Subject: Benchtop dispensing machine for sealant cartridges

Hello,

We supply assembly equipment to lamp makers and machine builders, who put it on a bench or build it into their own lines. We need a benchtop three-axis machine that lays sealant from standard 300 ml cartridges, 300 machines a year. The first job is a refrigerator lamp whose cover seam is still sealed by hand, and the beads vary.

The lamp is 195 mm square and 73 mm high. Its seam is 40 mm up, and a lug 20 mm wide sticks out 6 mm at the foot of one side. Travel must be 400 x 400 x 100 mm, at 500 mm/s level and 200 mm/s vertically. The work side must take 6 kg, and the dispensing head 3 kg of added tooling. The tip should return within 0.1 mm.

The cartridge is 50 mm in diameter and 215 mm long, with a 46.2 mm bore and a 15 x 2.5 mm threaded nose. Tips are Luer slip. We want a bead of 1 to 1.5 mm, at 120 mm/s or more with 40 Pa s silicone and at 40 mm/s with 200 Pa s paste. Changing a cartridge must not shift the tip.

With everything at the ends of its travel, the machine must stay within 900 mm width, 850 mm depth and 1100 mm height, cartridge change included. Two people lift it, so 50 kg at most. It runs eight hours a day in workshops up to 35 °C, on 220 V, 250 W and air at 4 to 6 bar. Drips must not reach the guides.

If power fails or the stop is pressed, the head must stay up and the sealant must stop. Electrics follow IEC 60204-1. Operators teach paths on a hand-held RS-232 pendant with a nine-pin plug, which needs a place on the machine.

We assume you have a normal machine shop with sheet metal, welding, printing and finishing, and suppliers for castings, profiles, mouldings, circuit boards and catalogue parts.

Regards

## Design

## What the bead and the bench ask

A 1.3 mm bead at 150 mm/s is 1.33 mm² x 150 = 0.2 ml/s. The work side carries 6 kg, or 59 N. Head and slide come to about 3.9 kg; with 3 kg of tooling that is 68 N on the vertical axis. The cartridge sets the height, and the stroke of whatever carries the work sets the depth.

## Choosing what moves and what pushes

| Choice | Taken | Alternative | Why it loses |
|---|---|---|---|
| Level axes | Table moves in Y under a fixed bridge; head moves in X | Bridge travels over a fixed table | About 16 kg to move against 10 kg: 60 N gives 3.8 instead of 6 m/s² |
| X and Y drive | Toothed belt, 60 mm a turn | Screw of 10 mm lead | 500 mm/s needs 3000 rev/min; the belt needs 500 |
| Z drive | Ball screw, 10 mm lead, with brake | Belt, 60 mm a turn | 68 N would turn the motor with 0.65 N m instead of 0.11 |
| Cartridge pressure | Air on the plunger plus a 20 mm ram | Ram alone | 188 N on 1676 mm² is only 1.1 bar |

The moving table costs depth: the fixture sweeps from 440 mm in front of the columns to 208 mm behind their front face. That still fits: 743 mm of 850.

## Two belt axes from one set of parts

X and Y share motor, pulley, belt, idler, jaws and sensor. Each belt runs in a trough between two 12 mm rails, 50 mm apart. Seats and a locating shoulder are milled in one setting, so the leading rail is straight without adjustment.

The motor's 1.2 N m on a 9.55 mm pitch radius is 125 N at standstill; we rate the axis at 60 N running. Each belt run is drawn to 32 N. The 64 N total acts 21 mm from the motor's face: 1.3 N m on a shaft that bears 1.5. Much more tension would overload the shaft. In return, the slack run can go loose under full drive force, and a stall at 125 N briefly puts at least 2.6 N m on the shaft. That is too much: before release, the motor current must be limited to keep a stall below 71 N, or the shaft needs an outer bearing.

On X, 68 N hangs 142 mm in front of the rail seats. Over 50 mm of rail spacing that is 193 N a rail, or about 97 N a block, against a 2.84 kN rating. The Z unit's own weight adds less than a fifth.

The table's middle stands 116 mm ahead of the saddle's, so at mid-stroke it lies under the tip. A 6 kg load there sits 87 mm ahead of the front blocks, which carry about 74 N each, while the rear ones are pulled up with 44 N each. All 10 kg there would make 123 N, of 2.84 kN.

## A head that stays up

The Z screw needs 68 N x 10 mm / 2π = 0.11 N m. The motor holds 0.55 N m and the spring-applied brake 0.3 N m. One 15 mm rail with two blocks guides the slide. The weight hangs 87 mm in front of the screw that carries it: 5.9 N m over 46 mm of block spacing is 129 N a block, against 4.61 kN.

## From cartridge to tip

At 6 bar, air and ram together put about 6.9 bar in the cartridge. The cartridge screws into a stainless collar that is piloted and dowelled in the holder tube. Collar, valve and nozzle stay there when the cartridge goes out through the top, which is to keep the tip's place.

A 4 mm needle shuts on a 60 degree seat beneath the cartridge. The 16 mm actuator closes with 121 N at 6 bar; on 4.3 mm² of seat that is 28 MPa, so needle and seat are stainless steel.

## Pieces at 300 machines a year

| Family | Material | Process | What it asks of the shape |
|---|---|---|---|
| Sides, front, columns, beam, Y bed, housing, covers | 6063-T6 | Extruded, sawn, drilled; rail seats milled | Constant section, with screw ports in most profiles |
| Saddle, carriage, slide, table, fixture, locators, thicker plates, jaws | 6061-T6 | Milled from plate | Holes reached from few sides |
| Cross bars, corner blocks, tensioners, spacer | 6061-T6 | Sawn bar, drilled, milled where needed | Stock sections |
| Floor, decks, air box, bent brackets | Steel sheet | Laser cut, bent where needed | One thickness a piece |
| Rear panel, beam ends; corner trims | 5052-H32; 6061-T6 | Laser cut | Flat |
| Holder, valve body and head, posts, idlers | 6061-T6 | Turned, some cross drilled | Round blanks |
| Collar, nozzle, seat, needle, coupling | Stainless 303 | Turned | Round |
| Pusher, needle guide; gland; idler pins | Acetal; brass; steel | Turned | Round |
| Controller | FR4 | Etched and assembled | Flat |

Motors, rails, belts, screw, bearings, cylinders, air valves, power supply, drivers and pendant are bought.

## Leads, air and stopping

The electrics lie on the floor sheet. Sheathed mains cores run in clips low along the right side, under the low-voltage wires. Leads rise inside the columns, cross in the beam and follow a drag chain to the Z unit, with four 4 mm air tubes that go on to the head.

The stop button's closed contact feeds the coils of two relays, the Z brake and both air valves. Opening it cuts the drivers, sets the brake, shuts the needle and vents the cartridge.

## Building and servicing it

Base and Y drive come first, then columns, floor, beam and X drive. The Z unit and the head are built on the bench. Front and rear panels go on after the head, because the gantry's leads are plugged in through those openings; fuse and drivers are reached the same way. For a new cartridge, the cap is undone and the ram lifted aside on its tubes.

## Check against the brief

| Target | Result | Verdict |
|---|---|---|
| 400 x 400 x 100 mm | All three full, also with the pendant on its hook | Met |
| 500 and 200 mm/s | 500 and 1200 rev/min | To be tested under load |
| 6 kg on the work side, 3 kg on the head | Block loads and Z torque above | Met |
| Return within 0.1 mm | 0.02 mm a step at 16 microsteps; no encoders | To be tested |
| Bead speeds | Estimated 150 mm/s at 3.5 bar, 50 mm/s with paste at 6 bar; 1.5 mm of silicone at 4 bar: 150 x 4/3.5 x (1.3/1.5)² = 129 mm/s | To be tested; missed with a 1.5 mm paste bead: 50 x (1.3/1.5)² = 38 mm/s at 6 bar, 25 at 4 bar |
| Lamp | Tip works 31 to 131 mm above the fixture; seam at 40 | Met |
| Cartridge, Luer tips | 51 mm bore, 15 x 2.5 thread, Luer cone | Met |
| Tip kept at cartridge change | Collar and valve stay, but the collar's pilot has 0.1 mm of play | Not shown: union nut's grip against the unscrewing torque to be worked out |
| 900 x 850 x 1100 mm | 797 x 743 x 941; about 965 high with the ram lifted off | Met |
| 50 kg | 42.5 kg estimated | To be weighed |
| 220 V, 250 W | About 6 A at 24 V, 144 W; 180 W from the mains at 80 % efficiency | Met |
| Eight hours at 35 °C | 180 W in 38 m³/h of air is 15 K, at free flow | To be tested |
| Drips off the guides | Covers over both axes; side slots stay open | To be tested |
| Head up, sealant stopped | Brake 0.3 against 0.11 N m; needle driven shut | Met with air on and a sound stop contact; otherwise open |
| IEC 60204-1 | Earthing and separation provided; a stop contact stuck shut leaves the axes live | Missed by the stop circuit; the rest to be tested |
| Pendant's place | Hook on the left column's outer face; nine-pin socket in front | Met |

The tip's reach is a choice, but the other points must be settled before release; the model still has the stop button with a single contact, and the present tip and nozzle:

- **Tip reach.** The nozzle sits 37 mm left of the cartridge, so the tip reaches 237 mm left and 163 mm right of the table's middle. The lamp's seam needs 96. A pendant hung on the right column's front would cost X 61 mm and leave 102 mm to the right, so its hook sits on the left column's outer face, under the air box. It rises by only 15 degrees: at 40, the pendant would strike the box after about 50 mm on its way off. The lead reaches it from the front socket, under the base's left side.
- **Lost steps.** Without encoders, a stalled axis is only found at the next homing. It needs encoders, or homing before each lamp if the buyer accepts that.
- **Stop circuit.** The button has a single contact. Stuck shut, it leaves the axes live and the needle open: the button needs a second opening contact on its own line, either line must cut the drivers and air valves and set the brake alone, and the safety assessment must accept the circuit worked out for both.
- **Air failure.** The needle has no closing spring. If the air fails, only the loss of cartridge pressure stops the flow. The actuator must get a spring, its force still to be worked out.
- **Thick paste beads.** They need a wider tip and perhaps nozzle, their bores to be worked out for 1.5 mm at 4 bar. Thin beads may suffer from it, but can keep the present tip: at 4 bar, 1 mm is laid at 50 x 4/6 x 1.3² = 56 mm/s.

design.py (build123d, millimetres) builds the pieces and their assembly, and ends with product, the parts list, where each made piece names the folder of its shop programs. Its other words: bodies: what moves as one, the first standing still; joins: how the copies of a body hold; joints: a tree, each at 0 in the pose drawn; loops: pins that close a linkage; couples: gears, screws, belts and cables; followers: pushed along until they touch; cables: drawn only; order: each copy with the way it comes from, and how far; show: about six seconds of the product at work; carries: the load of its use; yearly: how many are made in a year; spec: the ratings, loads, sizes and flows of such a product; drives: what moves each axis; tools: tool points with their payload; unit: two parts of one bought reducer or screw. Part 1 of 5:

FILE: design.py
"""Benchtop three-axis dispenser for 300 ml sealant cartridges, 400 x 400 x 100 mm of travel."""
import functools
import math

from build123d import *


# ---------------------------------------------------------------- screws (ISO 4762, 7380, 10642; nuts ISO 4032)
PITCH = {3: 0.5, 4: 0.7, 5: 0.8, 6: 1, 8: 1.25}
CLEAR = {3: 3.4, 4: 4.5, 5: 5.5, 6: 6.6}
CAP_HEAD = {3: 5.5, 4: 7, 5: 8.5, 6: 10}
COUNTERBORE = {3: 6.5, 4: 8, 5: 10, 6: 11}
KEY = {3: 2.5, 4: 3, 5: 4, 6: 5}
NUT = {3: (5.5, 2.4), 4: (7, 3.2)}
SUNK_HEAD = 2.24  # times the thread's diameter
CLINCH_HOLE, LOCK_WASHER_T = {3: 4.2, 4: 5.4}, 0.5  # self-clinching nuts, DIN 6798 washers
SEAT_GRIP, JOURNAL_GRIP, DOWEL_HOLE = 0.01, 0.006, 5.98  # N7 seat and k5 journal of a pressed bearing ring; P7 hole for a 6 m6 dowel
PIN_D, PIN_L, PIN_TIGHT, PIN_LOOSE = 3, 8, 2.99, 3.02  # ISO 2338 dowels of the head, and their holes

# ---------------------------------------------------------------- base
HALF_W, BASE_LOW, DECK_Z, WALL = 300, 16, 120, 3
BASE_H = DECK_Z - BASE_LOW
FRONT_Y, REAR_Y = -258, 297  # ends of the sides, the decks and the Y bed; the columns' front is y = 0
SIDE_W, SIDE_FOOT = 36, 6
SIDE_X = HALF_W - SIDE_W / 2
SLOT_MOUTH, SLOT_W, SLOT_DEEP, SLOT_FLOOR = 10, 26, 10, 5
SIDE_PORTS = [(-12, 24), (-12, 66)]
LEDGE_W, LEDGE_T, LEDGE_X = 16, 5, 256
DECK_T, DECK_IN, DECK_OUT = 2, 68, 263.6
DECK_STUD_X, DECK_STUD_Y = 78, [-230.5, 19.5, 269.5]
LEDGE_Z = DECK_Z - DECK_T - LEDGE_T
BAR_L, BAR_W, BAR_H, BAR_Y, BAR_PAIR, BED_SCREW_V = 526, 30, 15, [-140, 170], 8, 62
FLOOR_T, FLOOR_HALF, FLOOR_FRONT = 2, 297, -312
FLOOR_SCREW_Y, FLOOR_FRONT_X, FLOOR_FRONT_Y = [-180, -40, 120, 220], [-150, 0, 150], -290
FOOT_D, FOOT_H, FOOT_Y = 30, BASE_LOW - FLOOR_T, [-235, 270]
CABLE_WAY, CABLE_WAY_Y, CABLE_WAY_Z = 20, 45, 45
# The front's section is measured from its lower rear corner.
TRIM_T = 5
FRONT_HALF = HALF_W - TRIM_T
FLAT, NOSE, BAND, BAND_T, NOSE_TOP, NOSE_LOW, FRONT_FOOT = 22, 67, 61, 2, 66, 30, 4
FRONT_OUTLINE = [(0, BASE_H), (-FLAT, BASE_H), (-NOSE, NOSE_TOP), (-NOSE, NOSE_LOW), (-BAND, NOSE_LOW), (-BAND, 0), (0, 0)]
FRONT_PORTS = [(-60.5, 42, 0), (-6.5, 97.5, 225), (-6, 7.5, 90)]
SLOPE = math.degrees(math.atan2(BASE_H - NOSE_TOP, NOSE - FLAT))
BUTTON_X, BUTTON_PITCH, BUTTON_DOWN, BUTTON_HOLE = 35, 65, 28, 22.3  # IEC 60947-5-1 hole for 22 mm buttons
ROCKER_X, SOCKET_X, BAND_Z = 210, -218, 16
ROCKER_CUT, SOCKET_CUT, SOCKET_SCREWS = (30.2, 22.2), (19.6, 11.4), 25  # D-sub 9 to IEC 60807-3
CORNER_BLOCK, CORNER_Z, CORNER_TAPS = (30, 20, 62), 14, [36, 54]
REAR_T, INLET_AT, INLET_CUT, FAN_AT, FAN_SCREWS = 3, (215, 50), (27.5, 32), (-150, 48), 50

# ---------------------------------------------------------------- electrics on the floor
SUPPLY_AT, SUPPLY_HOLES = (150, 60), (50, 150)
FILTER_AT, FILTER_HOLES = (190, -150), 62
DRIVER_X, DRIVER_Y, DRIVER_HOLES = -195, [-120, 10, 140], 109
EARTH_AT, PANEL_EARTH_AT = (235, 235), (170, 30)
MAINS_X, MAINS_CORE, MAINS_CLIP_Y, MAINS_CLIP_REACH = 254, 3.2, [-195, -20, 165], 11  # the sheathed mains cores lie low along the right side
BOARD_AT, BOARD, BOARD_HOLES, BOARD_Z = (-20, -130), (160, 100, 1.6), (150, 90), BASE_LOW + 6
BOARD_PLUGS = {"X step": (-58, 42), "Y step": (-42, 42), "Z step": (-26, 42), "X home": (-10, 42), "Y home": (12, 42), "Z home": (26, 42),
               "valves": (42, 42), "fan": (58, 42), "pendant": (-52, -42), "buttons": (-20, -42), "stop": (20, -42), "brake": (40, -42),
               "supply": (72, -26), "drives": (72, 22)}

# ---------------------------------------------------------------- belt axes X and Y
# Both are drawn in the same frame: u along the travel toward the motor, v across, w up from the rails' seat.
TRAVEL = 400
RAIL_L, RAIL_W, RAIL_V, RAIL_PITCH, BLOCK_U, BLOCK_TOP = 510, 12, 25, 25, 29, 13
DATUM_V, DATUM_H = RAIL_V + RAIL_W / 2, 1.5  # the shoulder that the leading rail is set against, milled with both seats
SEAT_T, TROUGH_HALF, TROUGH_WALL, TROUGH_DEEP = 5, 18, 4, 8
BED_LOW = -TROUGH_DEEP - SEAT_T
MOTOR_U, IDLER_U, PULLEY_WAY = 250, -233, 30
MOTOR_PLATE, MOTOR_PLATE_SCREWS = (64, 58, 6), 50
NEMA23 = dict(side=56.4, length=56, holes=47.14, pilot=38.1, shaft=8, reach=30)
NEMA17 = dict(side=42.3, length=48, holes=31, pilot=22, shaft=5, reach=12)
MOTOR_W = BED_LOW - MOTOR_PLATE[2]
BELT_PITCH, BELT_W, BELT_MID, PULLEY_TEETH = 3, 15, 2, 20  # HTD 3M
BELT_LAND, BELT_BACK, BELT_TIP, PULLEY_FLANGE = 9.17, 10.4, 8, 22  # radii on the pulley, and its flange
PULLEY_HUB_Z = -12.5  # its two set screws, below the belt's middle
TENSIONER, TENSIONER_SCREWS, TENSION_PLAY = (54, 20, 6), [20, 36], 6
JAW_L, JAW_H, JAW_ROOF, JAW_LEG, JAW_SCREWS, JAW_V = 22, 17.5, 3, 4, 12, 3.5
RAMP_V, RAMP, RAMP_LEG = -1, 10, 6  # the ramp that the toothed jaw is drawn up
RAMP_FOOT_V = RAMP_V - (JAW_H - JAW_ROOF) * math.tan(math.radians(RAMP))
BELT_SQUEEZE, JAW_TEETH, JAW_GAP = 0.15, 7, (1.6, 1.3)  # the gaps are narrower than the belt's teeth, 1.76 at the root
BACKING_V = BELT_BACK - BELT_SQUEEZE
PLATE_L, PLATE_T, BLOCK_SCREW_SINK = 110, 8, 3.1
FLAG_T, FLAG_W, FLAG_REACH, FLAG_SCREWS = 1, 7, 20, [10.5, 17.5]
SENSOR_U, SENSOR_V, SENSOR_SCREWS, SENSOR_L, SENSOR_LEAD = 265, -27, 6.6, 11, (280, -30.5)
# Each axis meets its buffers end-on, 1 mm past its range. At full speed and force they give 5 mm at most, 6 mm short of a sensor.
BUFFER_D, BUFFER_L, BUFFER_GAP = 15, 15, 1
BUFFER_REACH = TRAVEL / 2 + BUFFER_GAP + BUFFER_L

# ---------------------------------------------------------------- Y table
Y_SEAT_Z, TABLE_Y, HEAD_Y = 124, -148, -116
SADDLE_Y = TABLE_Y - HEAD_Y  # the cheeks carry the table ahead of the saddle, so that at mid-stroke its middle is under the tip
BED_HALF, BED_SEAT_OUT, BED_PORT = 86, 38, (52, 8)
Y_COVER_HALF, Y_COVER_TOP, Y_COVER_SKIRT, Y_COVER_PORT, Y_COVER_GROOVES = 77, 33, 10, (70, 27.5), [14, 32, 56]
Y_END_T, Y_END_LOW = 6, 2
SADDLE_HALF, CHEEK_T, CHEEK_H, CHEEK_FRONT, TABLE_SCREWS = 80, 15, 36, -40, [-27, 57]
SADDLE_ENDS, SADDLE_WING_V, SADDLE_BUFFER_V = (FRONT_Y + BUFFER_REACH, REAR_Y - BUFFER_REACH), 45, 62.5
CHEEK_SCREWS = [-30, 5, 40]  # along the saddle
TABLE, TABLE_Z, TABLE_GRID = (230, 170, 8), 159, 25  # M5 grid
FIXTURE, FIXTURE_CORNER, FIXTURE_SCREWS = (265, 248, 10), 24, (214, 140)
FIXTURE_TOP = TABLE_Z + TABLE[2] + FIXTURE[2]
LAMP_W, LAMP_FOOT, LAMP_SEAM, LAMP_H = 195, 28, 40, 73
END_LOCATOR, END_LOCATOR_SCREWS, SIDE_LOCATOR, SIDE_LOCATOR_Y = (114, 20, 10), 86, (22, 22, 10), -44
LOCATOR_LEAD_IN = 3
END_LOCATOR_Y = (LAMP_W + END_LOCATOR[1]) / 2 + 0.2
SIDE_LOCATOR_X = (LAMP_W + SIDE_LOCATOR[1]) / 2 + 0.2

# ---------------------------------------------------------------- bridge
COLUMN_D, COLUMN_H, COLUMN_PORTS = 90, 277, [12, 78]
BEAM_H, BEAM_D, BEAM_END_T, X_SEAT_Y = 85, 105, 4, 26
BEAM_HALF = HALF_W - BEAM_END_T
BEAM_LOW = DECK_Z + COLUMN_H
BEAM_Z, BEAM_TOP = BEAM_LOW + BEAM_H / 2, BEAM_LOW + BEAM_H
BEAM_BACK = X_SEAT_Y - BEAM_D
BEAM_PORT_V, BEAM_PORT_W = 36.5, [-38, -73]
END_TAP_V, END_TAP_W, END_WAY, END_WAY_AT = 15, [-22, -62], (12, 22), (31, -19)
HATCH, HATCH_WAY, HATCH_SCREWS = (90, 76, 1.5), (68, 61), (80, 44)
COVER_T, X_COVER_HALF, X_SLOT_HALF, COVER_SCREW_V = 3, 29.5, 264, 17.5
GROOVES, GROOVE_PITCH, GROOVE = 6, 4.5, (1.2, 0.5)
COVER_BLOCK, COVER_BLOCK_V, COVER_LEDGE = (12, 61, X_SEAT_Y - COVER_T), 25, 1.5
COVER_BLOCK_U = BEAM_HALF - COVER_BLOCK[0] / 2
X_BUFFER, BUFFER_LUG_V = (BUFFER_REACH + PLATE_L / 2, 24, 13.5), 17
HEAD_X = -172
PAD, PAD_U, PAD_V = (9, 8.6, 7), 50, 34.5
LINK, LINK_H, LINK_W, LINK_IN, LINK_TURN = 25, 18, 40, 30, 38
CHAIN_LINKS, CHAIN_RUN, CHAIN_AT = 25, 10, (-134, 58)
CHAIN_LOOP = [0, 35, 70, 105, 140, 160, 170, 176, 180]  # direction of the links from the lower run to the sagging upper run
LINK_SCREWS, CHAIN_WAY, CHAIN_WAY_U, AIR_WAY = 23, (34, 32), 178, (-240, 22)

# ---------------------------------------------------------------- Z unit, from the middle of its lower rear edge
Z_TRAVEL, Z_BACK_Y, Z_LOW = 100, -2, 332
Z_HALF, Z_DEEP, Z_H, Z_BACK_T, Z_FOOT_T, Z_CAP_T = 57, 46, 295, 5, 10, 8
Z_COVER_HALF, Z_COVER_Y, Z_COVER_SCREW_X, Z_COVER_SCREW_IN = 48, -58, 23, 4.5
Z_PORTS = [(-41, -8, 225), (39, -8, 270), (-41, -27, 180)]
Z_RAIL_X, Z_SEAT_Y, Z_SEAT_W, Z_RAIL_L, Z_RAIL_MID, Z_RAIL_PITCH, Z_BLOCK, Z_BLOCK_TOP = -27, -32, 20, 195, 123, 40, 23, 16
SCREW_X, SCREW_Y, SCREW_LEAD, NUT_D, NUT_CIRCLE = 12, -27, 10, 24, 32
SHELF_W, SHELF_SCREWS, SHELF_Z, SHELF_T, BEARING_Z, BEARING_BLOCK_T, RETAINER_T = 44, 32, 214, 8, 174, 18, 2
Z_RAIL_W, Z_DATUM_H = 15, 2  # rail and bearing block each lie against a shoulder, milled in one set-up with their seats
Z_RAIL_DATUM, Z_SCREW_DATUM = Z_RAIL_X - Z_RAIL_W / 2, SCREW_X + SHELF_W / 2
NUT_BORE = NUT_D + 0.2  # the nut finds its own place before it is tightened
BRAKE_D, BRAKE_L = 39, 16
BEARING_PROUD = 0.3  # the retainer clamps the outer rings, not the block
BEARING_TOP = BEARING_Z + BEARING_BLOCK_T + BEARING_PROUD
SHAFT_COUPLING_Z, SHAFT_COUPLING_L, SHAFT_COUPLING_SCREWS = BEARING_TOP + 7.5, 20, [4, 16]
MOTOR_SHELF_SCREWS, TOP_BUFFER, LOW_BUFFER = 18, (16, -12), (0, -50)
SLIDE_Z, SLIDE_L, SLIDE_HALF, RIB_W, RIB_H = 173, 94, 62, 12.5, 8
SLIDE_Y = Z_SEAT_Y - Z_BLOCK_TOP
MOTOR_RELIEF, MOTOR_RELIEF_R = (48, 5, 1), 4.5  # wide, high, deep: the slide passes the motor's edge while the upper buffer gives
BRACKET_Z, BRACKET_H, BRACKET_SCREWS = 136, 22, (34, 12)
Z_SENSOR_Z, Z_WAY_X, Z_WAY_Z = 230, -11.4, [252, 276]
CHAIN_BRACKET_X, CHAIN_BRACKET_SCREWS, BRACKET_T = (25, 56), [(49, 243), (49, 252)], 2

# ---------------------------------------------------------------- head
BACK_PLATE, BACK_PLATE_Z, BACK_PLATE_CUT = (124, 177, 8), 449, (26, 17)
ROW_X, ROW_Z, ROW_PITCH, ROWS = 55.5, 45, 31, 5
SPACER, SPACER_Z, TUBE_SCREW_Z = (20, 10, 130), 487, [502, 535, 568, 601]
TUBE_D, TUBE_BORE, TUBE_L, TUBE_Z, TUBE_FLAT = 70, 51, 190, 458, 32  # bore for a 50 mm cartridge, which goes in from the top and stands 11 mm out
HOLDER_THREAD, HOLDER_PITCH, LOW_THREAD, TOP_THREAD = 68, 1.5, 15, 9
SPIGOT_D, SPIGOT_L, CLOCK_R = 55, 3, 30.5  # the collar's pilot in the tube, and the dowel that clocks it
NOTCH_PAST = 0.5  # the dowel's notch runs out below the collar's flange
CAP_D, CAP_H, CAP_Z, CAP_LIP = 80, 34, 636, 3
UNION_D, UNION_H, UNION_Z = 82, 26, 450
FLANGE_D, FLANGE_T, FLANGE_PORT_R, FLANGE_PORT_ANGLE = 78, 3, 20.5, 45
FLANGE_BOSS, FLANGE_PILOT, SWIVEL_PLAY, CIRCLIP_GROOVE, CIRCLIP_T = 52, 45.9, 0.2, 49, 2  # the cap turns on the boss, over a DIN 471 circlip
RIM_SEAL, RIM_SEAL_IN, FLANGE_PILOT_L = (42.4, 3.3), 2.5, 7  # groove for an O-ring 42 x 2.5 (24 % squeeze) inside the cartridge's mouth
NOSE_SEAL, HUB_RECESS = (27.2, 1.55), (30, 4)  # recesses for an O-ring 23 x 2 and for the pusher's hub
FLANGE_WAY_D, FLANGE_WAY_L, FLANGE_WAY_R = 2, 13, 19  # air way from the port, inside the groove
RAM_Z = CAP_Z + CAP_H + FLANGE_T
RAM_D, RAM_CAP_D, RAM_L, RAM_NOSE, RAM_TRAVEL, RAM_PORTS = 25, 28, 268, 22, 186, [8, 241]  # ISO 6432 nose M22 x 1.5, ports G1/8
PUSHER_D, PUSHER_H, PUSHER_Z = 44, 20, 635
BRANCH_PITCH, BRANCH_L = 10.5, 22
CARTRIDGE_D, CARTRIDGE_BORE, CARTRIDGE_L, CARTRIDGE_NOSE, CARTRIDGE_Z = 50, 46.2, 215, 15, 444  # nose 15 x 2.5
CARTRIDGE_MOUTH, CARTRIDGE_LEAD = 47.4, 1  # lead-in for its plunger
COLLAR_D, COLLAR_NECK, COLLAR_Z, FLUTES, COLLAR_FLANGE = 60, 33, 411, 8, (66, 4)
VALVE_D, VALVE_Z, VALVE_SEAM, VALVE_END, VALVE_FLANGE, VALVE_FLAT = 33, 406, -20, 45, 37, 13
VALVE_BOLTS, VALVE_BOLT_SEAT = (10, 7.5), -7  # along and across the valve: two screws on one diagonal, two dowels on the other
VALVE_HEAD_L, VALVE_HEAD_SCREWS, NOZZLE_X, NOZZLE_SEAT = 38, 23, -37, 15
NEEDLE_D, NEEDLE_POINT, NEEDLE_END, SEAT_BORE, SEAT_L, PASSAGE = 4, 1, 76, 3, 5, 4.5
SEAT_CONE, SEAT_RIM = 60, 3.8  # needle and seat meet on a lapped cone: the actuator's 121 N on 4.3 mm2 are 28 MPa
CONE_RISE = 0.5 / math.tan(math.radians(SEAT_CONE / 2))  # length for each mm of diameter
NEEDLE_TIP = VALVE_SEAM + 2 + SEAT_L - (SEAT_RIM - NEEDLE_POINT) * CONE_RISE
ACTUATOR_STROKE, NEEDLE_TRAVEL = 5, 4.5  # the needle seats before the piston does, and so takes its whole force
FACE_SEAL, STEM_SEAL = (15.8, 1.15), (7.4, 2.7)  # recesses for O-rings 12 x 1.5 (23 % squeeze) and 4 x 2 (15 %)
POST_D, POST_L, POST_SQUARE, POST_FLATS = 8, 58, 18, (7, 5)
ACTUATOR, ACTUATOR_L, ACTUATOR_PORTS = 29, 38, [8, 30]
NOZZLE_D, NOZZLE_L, NOZZLE_STUB, LUER_L, TIP_L = 10, 49, 11, 8, 33
GUIDE_AT, GLAND_AT, COUPLING_AT, COUPLING_L = 22, 36, 68, 26

# ---------------------------------------------------------------- air box (from its upper right front corner), inlet, pendant
BOX_W, BOX_D, BOX_H, SHEET_T = 102, 105, 165, 1.5
GAUGE_AT, GAUGE_HOLE, KNOB_AT, KNOB_HOLE = (-50, -50), 42.5, (-50, -120), 30.5
BULKHEADS, BULKHEAD_HOLE = [(-69, 50), (-35, 50)], 12.3
SOLENOID_X, SOLENOID_Z, SOLENOID_SCREWS = [-35, -65], -105, 30
LID_FLANGE, LID_SCREW_X, LID_SCREW_Y, LID_SCREW_Z = 16, -91.5, [42, 80], [-30, -135]
TEE_AT = (-34, 44, -44)  # hangs in its three tubes
FILTER_REG_AT, FILTER_BRACKET_Y, FILTER_BRACKET_TOP = (345, 60, 399), (36, 96), 432
PENDANT_X, PENDANT_Y, PENDANT_TILT, HANDLE_GAP, HANDLE_Y = 2, -4.2, 14, 15, (-9, -2)  # in the hook's frame
PENDANT_L, PENDANT_TOP_W, PENDANT_WIDE, PENDANT_GRIP, PENDANT_T = 179, 118, 130, 92, 29
HOOK_Y, HOOK_W, HOOK_Z, HOOK_SCREWS, HOOK_RISE, HOOK_REACH = 45, 10, 268, [-12, -24], 15, 22  # so flat that the pendant comes off under the air box

X, Y, Z = Vector(1, 0, 0), Vector(0, 1, 0), Vector(0, 0, 1)
CUT = Mode.SUBTRACT
BOTH = (-1, 1)


# ================================================================ features
def block(xs, ys, zs, mode=Mode.ADD):
    """A box between two values on each axis; a single number stands for plus and minus that much."""
    spans = [sorted(s) if isinstance(s, tuple) else (-s, s) for s in (xs, ys, zs)]
    with Locations(tuple((a + b) / 2 for a, b in spans)):
        Box(*(b - a for a, b in spans), mode=mode)


def rod(points, way, d, length, mode=Mode.ADD):
    with Locations(*[Plane(p, z_dir=way) for p in points]):
        Cylinder(d / 2, length, align=(Align.CENTER, Align.CENTER, Align.MIN), mode=mode)


def drill(points, way, d, depth):
    rod(points, way, d, depth, CUT)


def tap(points, way, m, depth, blind=False):
    """Tapped holes; a blind one is drilled four pitches deeper."""
    drill(points, way, m, depth)
    if blind:
        drill(points, way, m - PITCH[m], depth + 4 * PITCH[m])


def counterbore(points, way, m, depth, sink):
    with Locations(*[Plane(p, z_dir=-way) for p in points]):
        CounterBoreHole(CLEAR[m] / 2, COUNTERBORE[m] / 2, sink, depth)


def countersink(points, way, m, depth):
    drill(points, way, CLEAR[m], depth)
    rim = SUNK_HEAD * m / 2
    with Locations(*[Plane(p, z_dir=way) for p in points]):
        Cone(rim, m / 2, rim - m / 2, align=(Align.CENTER, Align.CENTER, Align.MIN), mode=CUT)


def turn(profile, mode=Mode.ADD):
    """Revolves a list of (diameter, z) about z."""
    with BuildSketch(Plane.XZ) as half:
        outline([(d / 2, z) for d, z in profile])
    revolve(half.sketch, Axis.Z, mode=mode)


def outline(points, mode=Mode.ADD):
    area = sum(a[0] * b[1] - b[0] * a[1] for a, b in zip(points, points[1:] + points[:1]))
    Polygon(*(points if area > 0 else points[::-1]), align=None, mode=mode)


def mirrored(points):
    return points + [(-a, b) for a, b in reversed(points)]


def patch(xs, ys, mode=Mode.ADD):
    (x0, x1), (y0, y1) = [sorted(s) if isinstance(s, tuple) else (-s, s) for s in (xs, ys)]
    outline([(x0, y0), (x1, y0), (x1, y1), (x0, y1)], mode)


def screw_ports(ports, m):
    """Open screw ports of an extrusion, at the tap's core size: (a, b, direction of the slit)."""
    for a, b, angle in ports:
        with Locations(Location((a, b), angle)):
            Circle(m / 2 + 2.3)
            Circle((m - PITCH[m]) / 2, mode=CUT)
            Rectangle(m / 2 + 2.4, 0.4 * m, align=(Align.MIN, Align.CENTER), mode=CUT)


def pad(plane, points, size, radius, height, mode=Mode.ADD):
    """Rounded rectangles, raised from a plane or sunk into it."""
    with BuildSketch(plane) as shape:
        with Locations(*points):
            if 2 * radius < min(size):
                RectangleRounded(*size, radius)
            else:
                SlotOverall(max(size), min(size), rotation=90 * (size[1] > size[0]))
    extrude(shape.sketch, height, dir=plane.z_dir, mode=mode)


def hexagon(across, low, high, mode=Mode.ADD):
    with BuildSketch(Plane.XY.offset(low)) as shape:
        RegularPolygon(across / 2, 6, major_radius=False)
    extrude(shape.sketch, high - low, mode=mode)


def fold(plane, middle_line, t, width):
    """A strip of sheet bent along its middle line, with an inside radius of one thickness."""
    points = [Vector(p) for p in middle_line]
    legs = [(b - a).normalized() for a, b in zip(points, points[1:])]
    mitres = [Z.cross(a + b) * (t / 2 / (1 + a.dot(b))) for a, b in zip(legs[:1] + legs, legs + legs[-1:])]
    left, right = [[p + m * s for p, m in zip(points, mitres)] for s in (1, -1)]
    with BuildSketch(plane) as edge:
        outline([(p.X, p.Y) for p in right + left[::-1]])
        for k in range(1, len(legs)):
            inner, outer = (left[k], right[k])[::1 if legs[k - 1].cross(legs[k]).Z > 0 else -1]
            for corner, radius in ((inner, t), (outer, 2 * t)):
                fillet(edge.vertices().sort_by_distance(corner)[0], radius)
    extrude(edge.sketch, width, dir=plane.z_dir)


def grid(xs, ys, zs):
    """Every point that the given values make."""
    xs, ys, zs = [s if isinstance(s, list) else [s] for s in (xs, ys, zs)]
    return [(x, y, z) for x in xs for y in ys for z in zs]


def pair(apart, middle=0):
    return [middle - apart / 2, middle + apart / 2]


def row(count, pitch, middle=0):
    return [middle + (k - (count - 1) / 2) * pitch for k in range(count)]


# ================================================================ hole patterns that two pieces share
BUTTONS = [Pos(BUTTON_X + k * BUTTON_PITCH, -FLAT, BASE_H) * Rot(SLOPE, 0, 0) * Pos(0, -BUTTON_DOWN, 0) for k in range(4)]
RAIL_HOLES = row(RAIL_L // RAIL_PITCH + 1, RAIL_PITCH)
Z_RAIL_HOLES = row(Z_RAIL_L // Z_RAIL_PITCH + 1, Z_RAIL_PITCH, Z_RAIL_MID)
BLOCK_HOLES = (pair(15, -BLOCK_U) + pair(15, BLOCK_U), pair(20, -RAIL_V) + pair(20, RAIL_V))
Z_BLOCK_HOLES = (pair(25, Z_RAIL_X), pair(20, -Z_BLOCK) + pair(20, Z_BLOCK))
NUT_HOLES = pair(NUT_CIRCLE * math.sqrt(0.5))
FLANGE_PORT = tuple(Vector(FLANGE_PORT_R, 0, FLANGE_T).rotate(Axis.Z, FLANGE_PORT_ANGLE))
FLANGE_SHOULDER = CARTRIDGE_Z + CARTRIDGE_L - CAP_Z - CAP_H
FLANGE_END = FLANGE_SHOULDER - FLANGE_PILOT_L
FLANGE_WAY = tuple(Vector(FLANGE_WAY_R, 0, FLANGE_END).rotate(Axis.Z, FLANGE_PORT_ANGLE))
VALVE_SCREWS, VALVE_PINS = [[(s * VALVE_BOLTS[0], s * side * VALVE_BOLTS[1]) for s in BOTH] for side in (1, -1)]
CHEEK_HOLES = grid(CHEEK_T / 2, [SADDLE_Y - TABLE_Y + u for u in CHEEK_SCREWS], Y_SEAT_Z + BLOCK_TOP + PLATE_T / 2 - TABLE_Z)
FLOOR_HOLES = [(x, y) for x in pair(2 * SIDE_X) for y in FLOOR_SCREW_Y]
FRONT_FOOT_HOLES = [(x, FLOOR_FRONT_Y) for x in FLOOR_FRONT_X]
DRIVER_FEET = [(DRIVER_X, y) for mid in DRIVER_Y for y in pair(DRIVER_HOLES, mid)]
FILTER_FEET = [(FILTER_AT[0], y) for y in pair(FILTER_HOLES, FILTER_AT[1])]
CLIP_FEET = [(MAINS_X - MAINS_CLIP_REACH, y) for y in MAINS_CLIP_Y]
BOARD_POSTS = [(x, y) for x in row(3, BOARD_HOLES[0] / 2) for y in pair(BOARD_HOLES[1])]
TRIM_HOLES = [(a, b) for a, b, _ in FRONT_PORTS] + [(-CORNER_BLOCK[1] / 2, z) for z in CORNER_TAPS]
HEAD_SCREW_Z = [BACK_PLATE_Z + ROW_Z + k * ROW_PITCH for k in range(2)]


def chain_headings(rolled=0, bend=1):
    """The direction of each link once the loop has rolled on by so many links, and tightened by a factor."""
    last = len(CHAIN_LOOP) - 1
    along = [min(last, max(0, (k - CHAIN_RUN + 1 - rolled) * bend)) for k in range(CHAIN_LINKS)]
    return [CHAIN_LOOP[int(s)] + (CHAIN_LOOP[math.ceil(s)] - CHAIN_LOOP[int(s)]) * (s % 1) for s in along]


def chain_pins(headings):
    pins = [(*CHAIN_AT, BEAM_TOP + LINK_H / 2)]
    for a in map(math.radians, headings):
        pins.append((pins[-1][0] + LINK * math.cos(a), CHAIN_AT[1], pins[-1][2] + LINK * math.sin(a)))
    return pins


CHAIN_PINS = chain_pins(chain_headings())


# ================================================================ base
@functools.cache
def make_right_side():
    half, ledge = SIDE_W / 2, LEDGE_Z - BASE_LOW + LEDGE_T
    with BuildPart() as side:
        with BuildSketch(Plane.XZ.offset(-REAR_Y)):
            patch(half, (0, BASE_H))
            patch((-half - LEDGE_W, -half), (ledge - LEDGE_T, ledge))
            patch(half - WALL, (SIDE_FOOT, BASE_H - SLOT_DEEP - SLOT_FLOOR), CUT)
            patch(SLOT_W / 2, (BASE_H - SLOT_DEEP, BASE_H - WALL), CUT)
            patch(SLOT_MOUTH / 2, (BASE_H - WALL, BASE_H), CUT)
            screw_ports([(*p, 0) for p in SIDE_PORTS], 5)
        extrude(amount=REAR_Y - FRONT_Y)
        for y, way in ((FRONT_Y, Y), (REAR_Y, -Y)):
            tap([(x, y, z) for x, z in SIDE_PORTS], way, 5, 14)
        drill(grid(0, COLUMN_PORTS, BASE_H - SLOT_DEEP), -Z, CLEAR[6], SLOT_FLOOR)
        drill(grid(0, COLUMN_PORTS, 0), Z, 12, SIDE_FOOT)  # way in for the column screws
        drill([(0, CABLE_WAY_Y, BASE_H)], -Z, CABLE_WAY, SLOT_DEEP + SLOT_FLOOR)
        drill([(-half, CABLE_WAY_Y, CABLE_WAY_Z)], X, CABLE_WAY, WALL)
        drill(grid(LEDGE_X - SIDE_X, DECK_STUD_Y, ledge), -Z, 3.6, LEDGE_T)
        countersink(grid(LEDGE_X - SIDE_X, [y for bar in BAR_Y for y in pair(2 * BAR_PAIR, bar)], ledge), -Z, 4, LEDGE_T)
        tap(grid(0, FLOOR_SCREW_Y, 0), Z, 4, SIDE_FOOT)
        tap(grid(0, FOOT_Y, 0), Z, 6, SIDE_FOOT)
    return side.part


def make_left_side():
    return mirror(make_right_side(), Plane.YZ)


def make_front():
    knee = WALL * math.tan(math.radians(SLOPE / 2)), WALL * math.tan(math.radians(45 - SLOPE / 2))
    inside = [(0, FRONT_FOOT), (BAND_T - BAND, FRONT_FOOT), (BAND_T - BAND, NOSE_LOW + WALL), (WALL - NOSE, NOSE_LOW + WALL), (WALL - NOSE, NOSE_TOP - knee[1]),
              (knee[0] - FLAT, BASE_H - WALL), (-WALL, BASE_H - WALL), (-WALL, BASE_H - 12), (0, BASE_H - 12)]
    with BuildPart() as front:
        with BuildSketch(Plane.YZ):
            outline(FRONT_OUTLINE + inside)
            screw_ports(FRONT_PORTS, 4)
        extrude(amount=FRONT_HALF, both=True)
        for s in BOTH:
            tap([(s * FRONT_HALF, y, z) for y, z, _ in FRONT_PORTS], X * -s, 4, 12)
        drill([b.position for b in BUTTONS], -Plane(BUTTONS[0]).z_dir, BUTTON_HOLE, WALL)
        pad(Plane.XZ.offset(BAND), [(ROCKER_X, BAND_Z)], ROCKER_CUT, 1.05, -BAND_T, CUT)
        drill(grid(pair(ROCKER_CUT[0] - 1.2, ROCKER_X), -BAND, pair(ROCKER_CUT[1] - 1.2, BAND_Z)), Y, 2.2, BAND_T)  # corner reliefs
        pad(Plane.XZ.offset(BAND), [(SOCKET_X, BAND_Z)], SOCKET_CUT, 2.2, -BAND_T, CUT)
        drill(grid(pair(SOCKET_SCREWS, SOCKET_X), -BAND, BAND_Z), Y, CLEAR[3], BAND_T)
        tap(grid(FLOOR_FRONT_X, FLOOR_FRONT_Y - FRONT_Y, 0), Z, 4, FRONT_FOOT)
    return front.part


def make_right_trim():
    with BuildPart() as trim:
        with BuildSketch(Plane.YZ):
            outline(FRONT_OUTLINE)
        extrude(amount=TRIM_T)
        countersink([(TRIM_T, y, z) for y, z in TRIM_HOLES], -X, 4, TRIM_T)
    return trim.part


def make_left_trim():
    return mirror(make_right_trim(), Plane.YZ)


def make_corner_block():
    """Joins a trim to the end of a side."""
    w, d, h = CORNER_BLOCK
    with BuildPart() as corner:
        block((-w, 0), (-d, 0), h / 2)
        drill([(SIDE_X + x - FRONT_HALF, -d, z - CORNER_Z - h / 2) for x, z in SIDE_PORTS], Y, CLEAR[5], d)
        tap([(0, -d / 2, z - CORNER_Z - h / 2) for z in CORNER_TAPS], -X, 4, 10, blind=True)
    return corner.part


def make_cross_bar():
    with BuildPart() as bar:
        block(BAR_L / 2, BAR_W / 2, (-BAR_H, 0))
        block(TROUGH_HALF + TROUGH_WALL + 2, BAR_W, (-2.5, 0), CUT)
        tap(grid(pair(2 * LEDGE_X), pair(2 * BAR_PAIR), 0), -Z, 4, BAR_H)
        tap(grid(pair(2 * BED_SCREW_V), pair(2 * BAR_PAIR), 0), -Z, 5, BAR_H)
    return bar.part


def make_deck():
    middle = (FRONT_Y + REAR_Y) / 2
    with BuildPart() as deck:
        block((DECK_IN, DECK_OUT), (REAR_Y - FRONT_Y) / 2 - 0.4, (-DECK_T, 0))
        drill(grid([DECK_STUD_X, LEDGE_X], [y - middle for y in DECK_STUD_Y], 0), -Z, 3, DECK_T)  # flush clinch studs
    return deck.part


def make_floor():
    with BuildPart() as floor:
        with BuildSketch():
            with Locations((0, (FLOOR_FRONT + REAR_Y) / 2)):
                RectangleRounded(2 * FLOOR_HALF, REAR_Y - FLOOR_FRONT, 3)
            with Locations((30, 70), (90, -215)):  # air inlets
                with GridLocations(10, 1, 8, 1):
                    SlotOverall(50, 4, rotation=90, mode=CUT)
        extrude(amount=FLOOR_T)
        supply = grid(pair(SUPPLY_HOLES[0], SUPPLY_AT[0]), pair(SUPPLY_HOLES[1], SUPPLY_AT[1]), 0)
        drill([(*p, 0) for p in FLOOR_HOLES + FRONT_FOOT_HOLES + [EARTH_AT]] + supply, Z, CLEAR[4], FLOOR_T)
        drill(grid(pair(2 * SIDE_X), FOOT_Y, 0), Z, CLEAR[6], FLOOR_T)
        drill([(BOARD_AT[0] + x, BOARD_AT[1] + y, 0) for x, y in BOARD_POSTS], Z, CLINCH_HOLE[3], FLOOR_T)
        drill([(*p, 0) for p in DRIVER_FEET + FILTER_FEET + CLIP_FEET], Z, CLINCH_HOLE[4], FLOOR_T)
    return floor.part


def make_rear_panel():
    with BuildPart() as panel:
        with BuildSketch(Plane.XZ):
            with Locations((0, BASE_H / 2)):
                RectangleRounded(2 * HALF_W, BASE_H, 1.5)
            with Locations(INLET_AT):  # IEC 60320 C14 inlet
                Rectangle(*INLET_CUT, mode=CUT)
            for x in row(7, 8):  # fan grille
                with Locations((FAN_AT[0] + x, FAN_AT[1])):
                    SlotOverall(round(2 * math.sqrt(28 ** 2 - x ** 2)), 4.5, rotation=90, mode=CUT)
        extrude(amount=-REAR_T)
        drill([(s * (SIDE_X + x), 0, z) for s in BOTH for x, z in SIDE_PORTS], Y, CLEAR[5], REAR_T)
        drill(grid(pair(FAN_SCREWS, FAN_AT[0]), 0, pair(FAN_SCREWS, FAN_AT[1])) + [(PANEL_EARTH_AT[0], 0, PANEL_EARTH_AT[1])], Y, CLEAR[4], REAR_T)
    return panel.part


def make_controller_board():
    with BuildPart() as board:
        block(BOARD[0] / 2, BOARD[1] / 2, (0, BOARD[2]))
        drill([(*p, 0) for p in BOARD_POSTS], Z, 3.2, BOARD[2])
    return board.part


# ================================================================ pieces that X and Y share
def drive_holes():
    """What is machined into the web of the Y bed and of the beam."""
    trough = Plane.XY.offset(-TROUGH_DEEP)
    tap(grid(RAIL_HOLES, pair(2 * RAIL_V), 0) + grid(SENSOR_U, pair(SENSOR_SCREWS, SENSOR_V), 0), -Z, 3, SEAT_T)
    drill([(*SENSOR_LEAD, 0)], -Z, 5.5, SEAT_T)
    drill([(MOTOR_U, 0, -TROUGH_DEEP)], -Z, PULLEY_WAY, SEAT_T)
    drill(grid(pair(MOTOR_PLATE_SCREWS, MOTOR_U), 0, -TROUGH_DEEP), -Z, CLEAR[5], SEAT_T)
    pad(trough, [(IDLER_U, 0)], (11 + TENSION_PLAY, 11), 5.5, -SEAT_T, CUT)
    pad(trough, [(IDLER_U + u, 0) for u in TENSIONER_SCREWS], (CLEAR[5] + TENSION_PLAY, CLEAR[5]), CLEAR[5] / 2, -SEAT_T, CUT)


def carriage_holes():
    counterbore(grid(*BLOCK_HOLES, PLATE_T) + grid(pair(JAW_SCREWS), JAW_V, PLATE_T), -Z, 3, PLATE_T, BLOCK_SCREW_SINK)
    tap(grid(PLATE_L / 2, [SENSOR_V + v for v in FLAG_SCREWS], PLATE_T / 2), -X, 3, 6, blind=True)


def make_motor_plate():
    length, width, t = MOTOR_PLATE
    with BuildPart() as plate:
        pad(Plane.XY, [(0, 0)], (length, width), 4, t)
        drill([(0, 0, t)], -Z, NEMA23["pilot"] + 0.1, t)  # NEMA 23 pilot
        tap(grid(pair(NEMA23["holes"]), pair(NEMA23["holes"]), t), -Z, 4, t)
        tap(grid(pair(MOTOR_PLATE_SCREWS), 0, t), -Z, 5, t)
    return plate.part


def make_tensioner():
    length, width, t = TENSIONER
    with BuildPart() as plate:
        block((-10, length - 10), width / 2, (-t, 0))
        tap([(0, 0, 0)], -Z, 5, t)
        tap(grid(TENSIONER_SCREWS, 0, 0), -Z, 5, t)
    return plate.part


def make_idler_pin():
    with BuildPart() as pin:
        turn([(0, -6), (4, -6), (5, -5.5), (5, -1.6), (3.8, -1.6), (3.8, 0), (9, 0), (9, 6), (6.6, 6), (6.6, 8), (4.99, 8), (4.99, 22), (4, 22),
              (4, 22.75), (4.99, 22.75), (4.99, 23.7), (4.4, 24), (0, 24)])  # groove for a DIN 6799 clip
        for s in BOTH:
            block(5, (s * 3.5, s * 5), (2, 6), CUT)
    return pin.part


def make_idler():
    tread = 2 * BELT_TIP
    with BuildPart() as idler:
        turn([(13, -8.8), (PULLEY_FLANGE, -8.8), (PULLEY_FLANGE, -7.8), (tread, -7.8), (tread, 7.8), (PULLEY_FLANGE, 7.8), (PULLEY_FLANGE, 8.8), (13, 8.8),
              (13, 6), (11 - SEAT_GRIP, 6), (11 - SEAT_GRIP, -6), (13, -6)])  # N7 seats for two F685 bearings
    return idler.part


def make_toothed_jaw():
    """A wedge: its screws draw it up the backing jaw's ramp, into the belt's teeth, until it lies on the roof."""
    width, depth = JAW_GAP
    with BuildPart() as jaw:
        with BuildSketch(Plane.YZ):
            outline([(RAMP_V, -JAW_ROOF), (RAMP_FOOT_V, -JAW_H), (BELT_LAND, -JAW_H), (BELT_LAND, -JAW_ROOF)])
        extrude(amount=JAW_L / 2, both=True)
        for u in row(JAW_TEETH, BELT_PITCH):
            block(tuple(pair(width, u)), (BELT_LAND - depth, BELT_LAND), (-JAW_H, 0), CUT)
        tap(grid(pair(JAW_SCREWS), JAW_V, -JAW_ROOF), -Z, 3, 10, blind=True)
    return jaw.part


def make_backing_jaw():
    """A yoke over belt and wedge: one leg backs the belt, the other is the ramp."""
    with BuildPart() as jaw:
        with BuildSketch(Plane.YZ):
            patch((RAMP_V - RAMP_LEG, BACKING_V + JAW_LEG), (-JAW_H, 0))
            outline([(RAMP_V, -JAW_ROOF), (RAMP_FOOT_V, -JAW_H), (BACKING_V, -JAW_H), (BACKING_V, -JAW_ROOF)], CUT)
        extrude(amount=JAW_L / 2, both=True)
        drill(grid(pair(JAW_SCREWS), JAW_V, 0), -Z, CLEAR[3] + 0.4, JAW_ROOF)  # room for the wedge's screws to follow it
    return jaw.part


def make_flag():
    with BuildPart() as flag:
        fold(Plane.XY.offset(-FLAG_W / 2), [(FLAG_REACH, 0), (FLAG_T / 2, 0), (FLAG_T / 2, FLAG_SCREWS[1] + 4)], FLAG_T, FLAG_W)
        drill(grid(0, FLAG_SCREWS, 0), X, CLEAR[3], FLAG_T)
    return flag.part


# ================================================================ Y axis and table
def make_y_bed():
    low, high, wall = LEDGE_Z - Y_SEAT_Z, LEDGE_Z + LEDGE_T - Y_SEAT_Z, TROUGH_HALF + TROUGH_WALL
    lip, lip_top = BED_PORT
    with BuildPart() as bed:
        with BuildSketch(Plane.YZ.offset(FRONT_Y)):
            outline(mirrored([(wall, BED_LOW), (wall, -SEAT_T), (BED_SEAT_OUT - 4, -SEAT_T), (BED_SEAT_OUT - 4, low), (BED_HALF, low), (BED_HALF, high),
                              (lip + 2, high), (lip + 2, lip_top), (lip - 2, lip_top), (lip - 2, high), (BED_SEAT_OUT, high), (BED_SEAT_OUT, 0),
                              (TROUGH_HALF, 0), (TROUGH_HALF, -TROUGH_DEEP)]))
            patch((DATUM_V, BED_SEAT_OUT), (0, DATUM_H))
            screw_ports([(s * lip, lip_top, 90) for s in BOTH], 4)
        extrude(amount=REAR_Y - FRONT_Y)
        drive_holes()
        drill(grid([u for bar in BAR_Y for u in pair(2 * BAR_PAIR, bar)], pair(2 * BED_SCREW_V), high), -Z, CLEAR[5], LEDGE_T)
        drill(grid(DECK_STUD_Y, pair(2 * DECK_STUD_X), high), -Z, 3.6, LEDGE_T)
        for u, way in ((FRONT_Y, X), (REAR_Y, -X)):
            tap(grid(u, pair(2 * lip), lip_top), way, 4, 12)
    return bed.part


def make_y_cover():
    v, w = Y_COVER_PORT
    with BuildPart() as cover:
        with BuildSketch(Plane.YZ.offset(FRONT_Y)):
            patch(Y_COVER_HALF, (Y_COVER_TOP - Y_COVER_SKIRT, Y_COVER_TOP))
            patch(Y_COVER_HALF - 3.5, (0, Y_COVER_TOP - 2.5), CUT)
            screw_ports([(s * v, w, 270) for s in BOTH], 3)
            for line in [s * g for s in BOTH for g in Y_COVER_GROOVES]:
                patch(tuple(pair(GROOVE[0], line)), (Y_COVER_TOP - GROOVE[1], Y_COVER_TOP), CUT)
        extrude(amount=REAR_Y - FRONT_Y)
        for u, way in ((FRONT_Y, X), (REAR_Y, -X)):
            tap(grid(u, pair(2 * v), w), way, 3, 9)
    return cover.part


def make_y_end_plate():
    with BuildPart() as plate:
        pad(Plane.YZ, [(0, (Y_COVER_TOP + Y_END_LOW) / 2)], (2 * Y_COVER_HALF, Y_COVER_TOP - Y_END_LOW), 1, Y_END_T)
        drill(grid(0, pair(2 * BED_PORT[0]), BED_PORT[1]), X, CLEAR[4], Y_END_T)
        drill(grid(0, pair(2 * Y_COVER_PORT[0]), Y_COVER_PORT[1]), X, CLEAR[3], Y_END_T)
    return plate.part


def make_saddle():
    """Its two wings reach past the home sensor, and carry the rear buffers."""
    front, rear = SADDLE_ENDS
    with BuildPart() as saddle:
        block(SADDLE_ENDS, SADDLE_HALF, (0, PLATE_T))
        pad(Plane.XY, [(rear, 0)], (2 * rear - PLATE_L, 2 * SADDLE_WING_V), 6, PLATE_T, CUT)
        carriage_holes()
        for u, way in ((front, X), (rear, -X)):
            tap(grid(u, pair(2 * SADDLE_BUFFER_V), PLATE_T / 2), way, 4, 7.5, blind=True)
        for s in BOTH:
            tap(grid(CHEEK_SCREWS, s * SADDLE_HALF, PLATE_T / 2), Y * -s, 4, 11.5, blind=True)
    return saddle.part


def make_cheek():
    """Along y from the table's middle, back to the saddle."""
    with BuildPart() as cheek:
        block(CHEEK_T / 2, (CHEEK_FRONT, SADDLE_Y - TABLE_Y + PLATE_L / 2), (-CHEEK_H, 0))
        drill(CHEEK_HOLES, -X, CLEAR[4], CHEEK_T)
        tap(grid(0, TABLE_SCREWS, 0), -Z, 5, 11, blind=True)
    return cheek.part


def make_table():
    w, d, t = TABLE
    with BuildPart() as table:
        pad(Plane.XY, [(0, 0)], (w, d), 4, t)
        counterbore(grid(pair(2 * SADDLE_HALF + CHEEK_T), TABLE_SCREWS, t), -Z, 5, t, 5.3)
        tap(grid(row(7, TABLE_GRID), row(5, TABLE_GRID), t) + grid(*map(pair, FIXTURE_SCREWS), t), -Z, 5, t)
        drill(grid(pair(FIXTURE_SCREWS[0]), 0, t), -Z, DOWEL_HOLE, t)  # ISO 2338 dowels
    return table.part


def make_fixture():
    w, d, t = FIXTURE
    with BuildPart() as fixture:
        block(w / 2, d / 2, (0, t))
        chamfer(fixture.edges().filter_by(Axis.Z), FIXTURE_CORNER)
        counterbore(grid(*map(pair, FIXTURE_SCREWS), t), -Z, 5, t, 5.5)
        tap(grid(pair(END_LOCATOR_SCREWS), pair(2 * END_LOCATOR_Y), t) + grid(pair(2 * SIDE_LOCATOR_X), SIDE_LOCATOR_Y, t), -Z, 5, t)
        drill(grid(pair(FIXTURE_SCREWS[0]), 0, 0), Z, 6.1, 6)  # slips over the table's dowels
    return fixture.part


def locator(size, corner, screws):
    w, d, t = size
    with BuildPart() as stop:
        block(w / 2, d / 2, (0, t))
        chamfer(stop.edges().filter_by(Axis.Z).group_by(Axis.Y)[0], corner)
        chamfer(stop.edges().group_by(Axis.Z)[-1].sort_by(Axis.Y)[-1], LOCATOR_LEAD_IN)  # leads the lamp in
        counterbore(grid(screws, 0, t), -Z, 5, t, 5.5)
    return stop.part


def make_end_locator():
    with BuildPart() as stop:
        add(locator(END_LOCATOR, 12, pair(END_LOCATOR_SCREWS)))
        pad(Plane.XY, [(0, END_LOCATOR[1] / 2)], (26, 16), 6, END_LOCATOR[2], CUT)  # notch for the lamp's lug
    return stop.part


def make_side_locator():
    return locator(SIDE_LOCATOR, 7, [0])


# ================================================================ bridge
def make_column():
    with BuildPart() as column:
        with BuildSketch():
            with Locations((0, COLUMN_D / 2)):
                RectangleRounded(SIDE_W, COLUMN_D, 1.5)
                Rectangle(SIDE_W - 2 * WALL, COLUMN_D - 2 * WALL, mode=CUT)
            patch(2, (0, COLUMN_PORTS[0]))
            patch(2, (COLUMN_PORTS[1], COLUMN_D))
            screw_ports([(0, COLUMN_PORTS[0], 90), (0, COLUMN_PORTS[1], 270)], 6)
        extrude(amount=COLUMN_H)
        tap(grid(0, COLUMN_PORTS, 0), Z, 6, 18)
        tap(grid(0, COLUMN_PORTS, COLUMN_H), -Z, 6, 18)
        tap(grid(SIDE_W / 2, COLUMN_D - HOOK_Y, [HOOK_Z + z - DECK_Z for z in HOOK_SCREWS]), -X, 3, WALL)  # on the right column these stay empty
    return column.part

def make_beam():
    """In the X axis' frame: +v is down, +w is the front."""
    half, wall = BEAM_H / 2, TROUGH_HALF + TROUGH_WALL
    room = half - WALL
    column_w = [X_SEAT_Y - y for y in COLUMN_PORTS]
    with BuildPart() as beam:
        with BuildSketch(Plane.YZ):
            patch(half, (BEAM_BACK, X_SEAT_Y))
            outline(mirrored([(TROUGH_HALF, -TROUGH_DEEP), (TROUGH_HALF, 0), (room, 0), (room, X_SEAT_Y)]), CUT)
            outline(mirrored([(room, BEAM_BACK + WALL), (room, -SEAT_T), (wall, -SEAT_T), (wall, BED_LOW)]), CUT)
            patch((DATUM_V, room), (0, DATUM_H))
            screw_ports([(s * BEAM_PORT_V, w, 90 + s * lean) for s in BOTH for w, lean in zip(BEAM_PORT_W, (90, 45))], 4)
        extrude(amount=BEAM_HALF, both=True)
        drive_holes()
        tap(grid(pair(2 * COVER_BLOCK_U), pair(2 * COVER_BLOCK_V), 0), -Z, 4, SEAT_T)
        for s in BOTH:
            tap(grid(s * BEAM_HALF, pair(2 * BEAM_PORT_V), BEAM_PORT_W), X * -s, 4, 11)
        drill(grid(pair(2 * SIDE_X), half, column_w), -Y, CLEAR[6], WALL)
        drill(grid(pair(2 * SIDE_X), half, X_SEAT_Y - CABLE_WAY_Y), -Y, CABLE_WAY, WALL)
        drill(grid(pair(2 * SIDE_X), -half, column_w), Y, 8.5, WALL)  # way in for the key
        pad(Plane.XZ.offset(half), [(CHAIN_WAY_U, X_SEAT_Y - CHAIN_AT[1])], CHAIN_WAY, 6, -11, CUT)
        tap(grid(-CHAIN_AT[0] - LINK / 2, -half, pair(LINK_SCREWS, X_SEAT_Y - CHAIN_AT[1])), Y, 3, WALL)
        pad(Plane.XY.offset(BEAM_BACK), [(MOTOR_U, 0)], HATCH_WAY, 4.5, WALL, CUT)
        drill([(*AIR_WAY, BEAM_BACK)], Z, 8.5, WALL)
        tap(grid(pair(HATCH_SCREWS[0], MOTOR_U), pair(HATCH_SCREWS[1]), BEAM_BACK), Z, 3, WALL)
    return beam.part


def cover_section(half):
    patch(half, (0, COVER_T))
    for v in row(GROOVES, GROOVE_PITCH):
        patch((v - GROOVE[0] / 2, v + GROOVE[0] / 2), (COVER_T - GROOVE[1], COVER_T), CUT)


def make_beam_cover():
    """Draws out sideways behind the Z unit."""
    with BuildPart() as cover:
        with BuildSketch(Plane.YZ):
            cover_section(X_COVER_HALF)
        extrude(amount=BEAM_HALF - 0.3, both=True)
        drill(grid(pair(2 * COVER_BLOCK_U), pair(2 * COVER_SCREW_V), 0), Z, CLEAR[4], COVER_T)
    return cover.part


def make_cover_block():
    (length, width, h), lug = COVER_BLOCK, X_BUFFER[0] - COVER_BLOCK_U
    with BuildPart() as post:
        block(length / 2, width / 2, (0, h))
        block((lug, 0), (BUFFER_LUG_V, width / 2), (0, h))  # carries the buffer
        fillet(post.edges().filter_by(Axis.Z).sort_by_distance((-length / 2, BUFFER_LUG_V, h / 2))[0], 5.5)
        block((X_SLOT_HALF - COVER_BLOCK_U, length / 2), BEAM_H / 2 - WALL - 0.5, (h - COVER_LEDGE, h + COVER_T))  # closes the ends of the carriage's slots
        block(width, X_COVER_HALF + 0.3, (h, h + COVER_T), CUT)
        counterbore(grid(0, pair(2 * COVER_BLOCK_V), h), -Z, 4, h, 8)
        tap(grid(0, pair(2 * COVER_SCREW_V), h), -Z, 4, 9, blind=True)
        tap([(lug, *X_BUFFER[1:])], X, 4, 7.5, blind=True)
    return post.part


def make_beam_end():
    with BuildPart() as end:
        pad(Plane.YZ, [(0, BEAM_BACK + BEAM_D / 2)], (BEAM_H, BEAM_D), 1, BEAM_END_T)
        pad(Plane.YZ, [(s * END_WAY_AT[0], END_WAY_AT[1]) for s in BOTH], END_WAY, 4, BEAM_END_T, CUT)
        countersink(grid(BEAM_END_T, pair(2 * BEAM_PORT_V), BEAM_PORT_W), -X, 4, BEAM_END_T)
        tap(grid(BEAM_END_T, pair(2 * END_TAP_V), END_TAP_W), -X, 4, BEAM_END_T)
    return end.part


def make_motor_hatch():
    with BuildPart() as hatch:
        pad(Plane.XY, [(0, 0)], HATCH[:2], 4, HATCH[2])
        pad(Plane.XY, [(u, 0) for u in row(6, 9)], (4, 44), 2, HATCH[2], CUT)
        drill(grid(*map(pair, HATCH_SCREWS), 0), Z, CLEAR[3], HATCH[2])
    return hatch.part


def make_x_carriage():
    with BuildPart() as carriage:
        block(PLATE_L / 2, PAD_V + PAD[1] / 2, (0, PLATE_T))
        carriage_holes()
        with Locations(*grid(pair(PLATE_L - PAD[0]), pair(2 * PAD_V), PLATE_T + PAD[2] / 2)):  # pads that reach past the cover
            Box(*PAD)
        tap(grid(pair(2 * PAD_U), pair(2 * PAD_V), PLATE_T + PAD[2]), -Z, 4, 9, blind=True)
    return carriage.part


# ================================================================ Z unit
def make_z_housing():
    top = Z_H - Z_CAP_T
    with BuildPart() as housing:
        with BuildSketch(Plane.XY.offset(Z_FOOT_T)):
            patch(Z_HALF, (-Z_DEEP, 0))
            patch(Z_HALF - WALL, (-Z_DEEP, -Z_BACK_T), CUT)
            patch(tuple(pair(Z_SEAT_W, Z_RAIL_X)), (Z_SEAT_Y, 0))
            patch(tuple(pair(Z_SEAT_W - 2 * WALL, Z_RAIL_X)), (Z_SEAT_Y + SEAT_T, -Z_BACK_T), CUT)
            patch((Z_RAIL_X - Z_SEAT_W / 2, Z_RAIL_DATUM), (Z_SEAT_Y - Z_DATUM_H, Z_SEAT_Y))
            patch((Z_SCREW_DATUM, Z_SCREW_DATUM + WALL), (-Z_BACK_T - Z_DATUM_H, -Z_BACK_T))
            screw_ports(Z_PORTS, 4)
        extrude(amount=top - Z_FOOT_T)
        for z, way in ((Z_FOOT_T, Z), (top, -Z)):
            tap([(x, y, z) for x, y, _ in Z_PORTS], way, 4, 11)
        tap(grid(Z_RAIL_X, Z_SEAT_Y, Z_RAIL_HOLES) + grid(pair(SENSOR_SCREWS, Z_RAIL_X), Z_SEAT_Y, Z_SENSOR_Z), Y, 3, SEAT_T)
        drill(grid(pair(2 * PAD_U), 0, pair(2 * PAD_V, BEAM_Z - Z_LOW)) + grid(pair(SHELF_SCREWS, SCREW_X), 0, BEARING_Z + BEARING_BLOCK_T / 2)
              + grid(pair(MOTOR_SHELF_SCREWS, SCREW_X), 0, SHELF_Z + SHELF_T / 2), -Y, CLEAR[4], Z_BACK_T)
        tap([(x, 0, z) for x, z in CHAIN_BRACKET_SCREWS], -Y, 4, Z_BACK_T)
        drill(grid(Z_WAY_X, 0, Z_WAY_Z), -Y, 11, Z_BACK_T)
    return housing.part


def make_z_cover():
    with BuildPart() as cover:
        with BuildSketch():
            cover_section(Z_COVER_HALF)
        extrude(amount=Z_H)
        drill(grid(pair(2 * Z_COVER_SCREW_X), 0, [Z_COVER_SCREW_IN, Z_H - Z_COVER_SCREW_IN]), Y, CLEAR[3], COVER_T)
    return cover.part


def z_end(t, outer, way):
    """An end plate of the Z housing; its screws go in from the face z = outer."""
    with BuildPart() as end:
        with BuildSketch():
            outline(mirrored([(Z_HALF, 0), (Z_HALF, -Z_DEEP), (Z_COVER_HALF, Z_COVER_Y)]))
        extrude(amount=t)
        counterbore([(x, y, outer) for x, y, _ in Z_PORTS], way, 4, t, t - 3.5)
        tap(grid(pair(2 * Z_COVER_SCREW_X), Z_COVER_Y, outer + way.Z * Z_COVER_SCREW_IN), Y, 3, 7, blind=True)
    return end.part


def make_z_foot():
    with BuildPart() as foot:
        add(z_end(Z_FOOT_T, 0, Z))
        drill([(SCREW_X, SCREW_Y, Z_FOOT_T)], -Z, 19.02, 6.3)  # the 626 bearing floats in this seat
        chamfer(foot.edges(Select.LAST).group_by(Axis.Z)[-1], 0.4)
        drill([(SCREW_X, SCREW_Y, Z_FOOT_T)], -Z, 15, 7.5)
        tap([(*LOW_BUFFER, Z_FOOT_T)], -Z, 4, Z_FOOT_T)
    return foot.part


def make_z_cap():
    return z_end(Z_CAP_T, Z_CAP_T, -Z)


def make_bearing_block():
    back, t = -Z_BACK_T - SCREW_Y, BEARING_BLOCK_T
    with BuildPart() as seat:
        block(SHELF_W / 2, (back - 40, back), (0, t))
        with Locations((0, 0, t)):
            CounterSinkHole(11, 11.4, 14 - BEARING_PROUD, 90)  # seat of two 608 bearings
        drill([(0, 0, t)], -Z, 18, t)
        tap(grid(pair(SHELF_SCREWS), back, t / 2), -Y, 4, 9, blind=True)
        tap(grid(pair(SHELF_SCREWS), 0, t), -Z, 3, 8, blind=True)
        tap([(*TOP_BUFFER, 0)], Z, 4, 7, blind=True)
    return seat.part


def make_retainer():
    with BuildPart() as retainer:
        pad(Plane.XY, [(0, 0)], (SHELF_W - 2, 28), 5, RETAINER_T)
        drill([(0, 0, 0)], Z, 18.5, RETAINER_T)
        drill(grid(pair(SHELF_SCREWS), 0, 0), Z, CLEAR[3], RETAINER_T)
    return retainer.part


def make_motor_shelf():
    back = -Z_BACK_T - SCREW_Y
    with BuildPart() as shelf:
        block(SHELF_W / 2, (back - 42, back), (0, SHELF_T))
        drill([(0, 0, 0)], Z, NEMA17["pilot"] + 0.1, SHELF_T)  # NEMA 17 pilot
        drill(grid(pair(NEMA17["holes"]), pair(NEMA17["holes"]), 0), Z, CLEAR[3], SHELF_T)
        tap(grid(pair(MOTOR_SHELF_SCREWS), back, SHELF_T / 2), -Y, 4, 8, blind=True)
    return shelf.part


def make_nut_bracket():
    front = SLIDE_Y - SCREW_Y
    with BuildPart() as bracket:
        block(SHELF_W / 2, (front, front + 40), (0, BRACKET_H))
        with Locations(Plane.XY.rotated((180, 0, 0))):
            CounterSinkHole(NUT_BORE / 2, NUT_BORE / 2 + 0.4, BRACKET_H, 90)
        tap(grid(NUT_HOLES, NUT_HOLES, 0), Z, 4, 8, blind=True)
        tap(grid(pair(BRACKET_SCREWS[0]), front, pair(BRACKET_SCREWS[1], BRACKET_H / 2)), Y, 4, 9.5, blind=True)
    return bracket.part
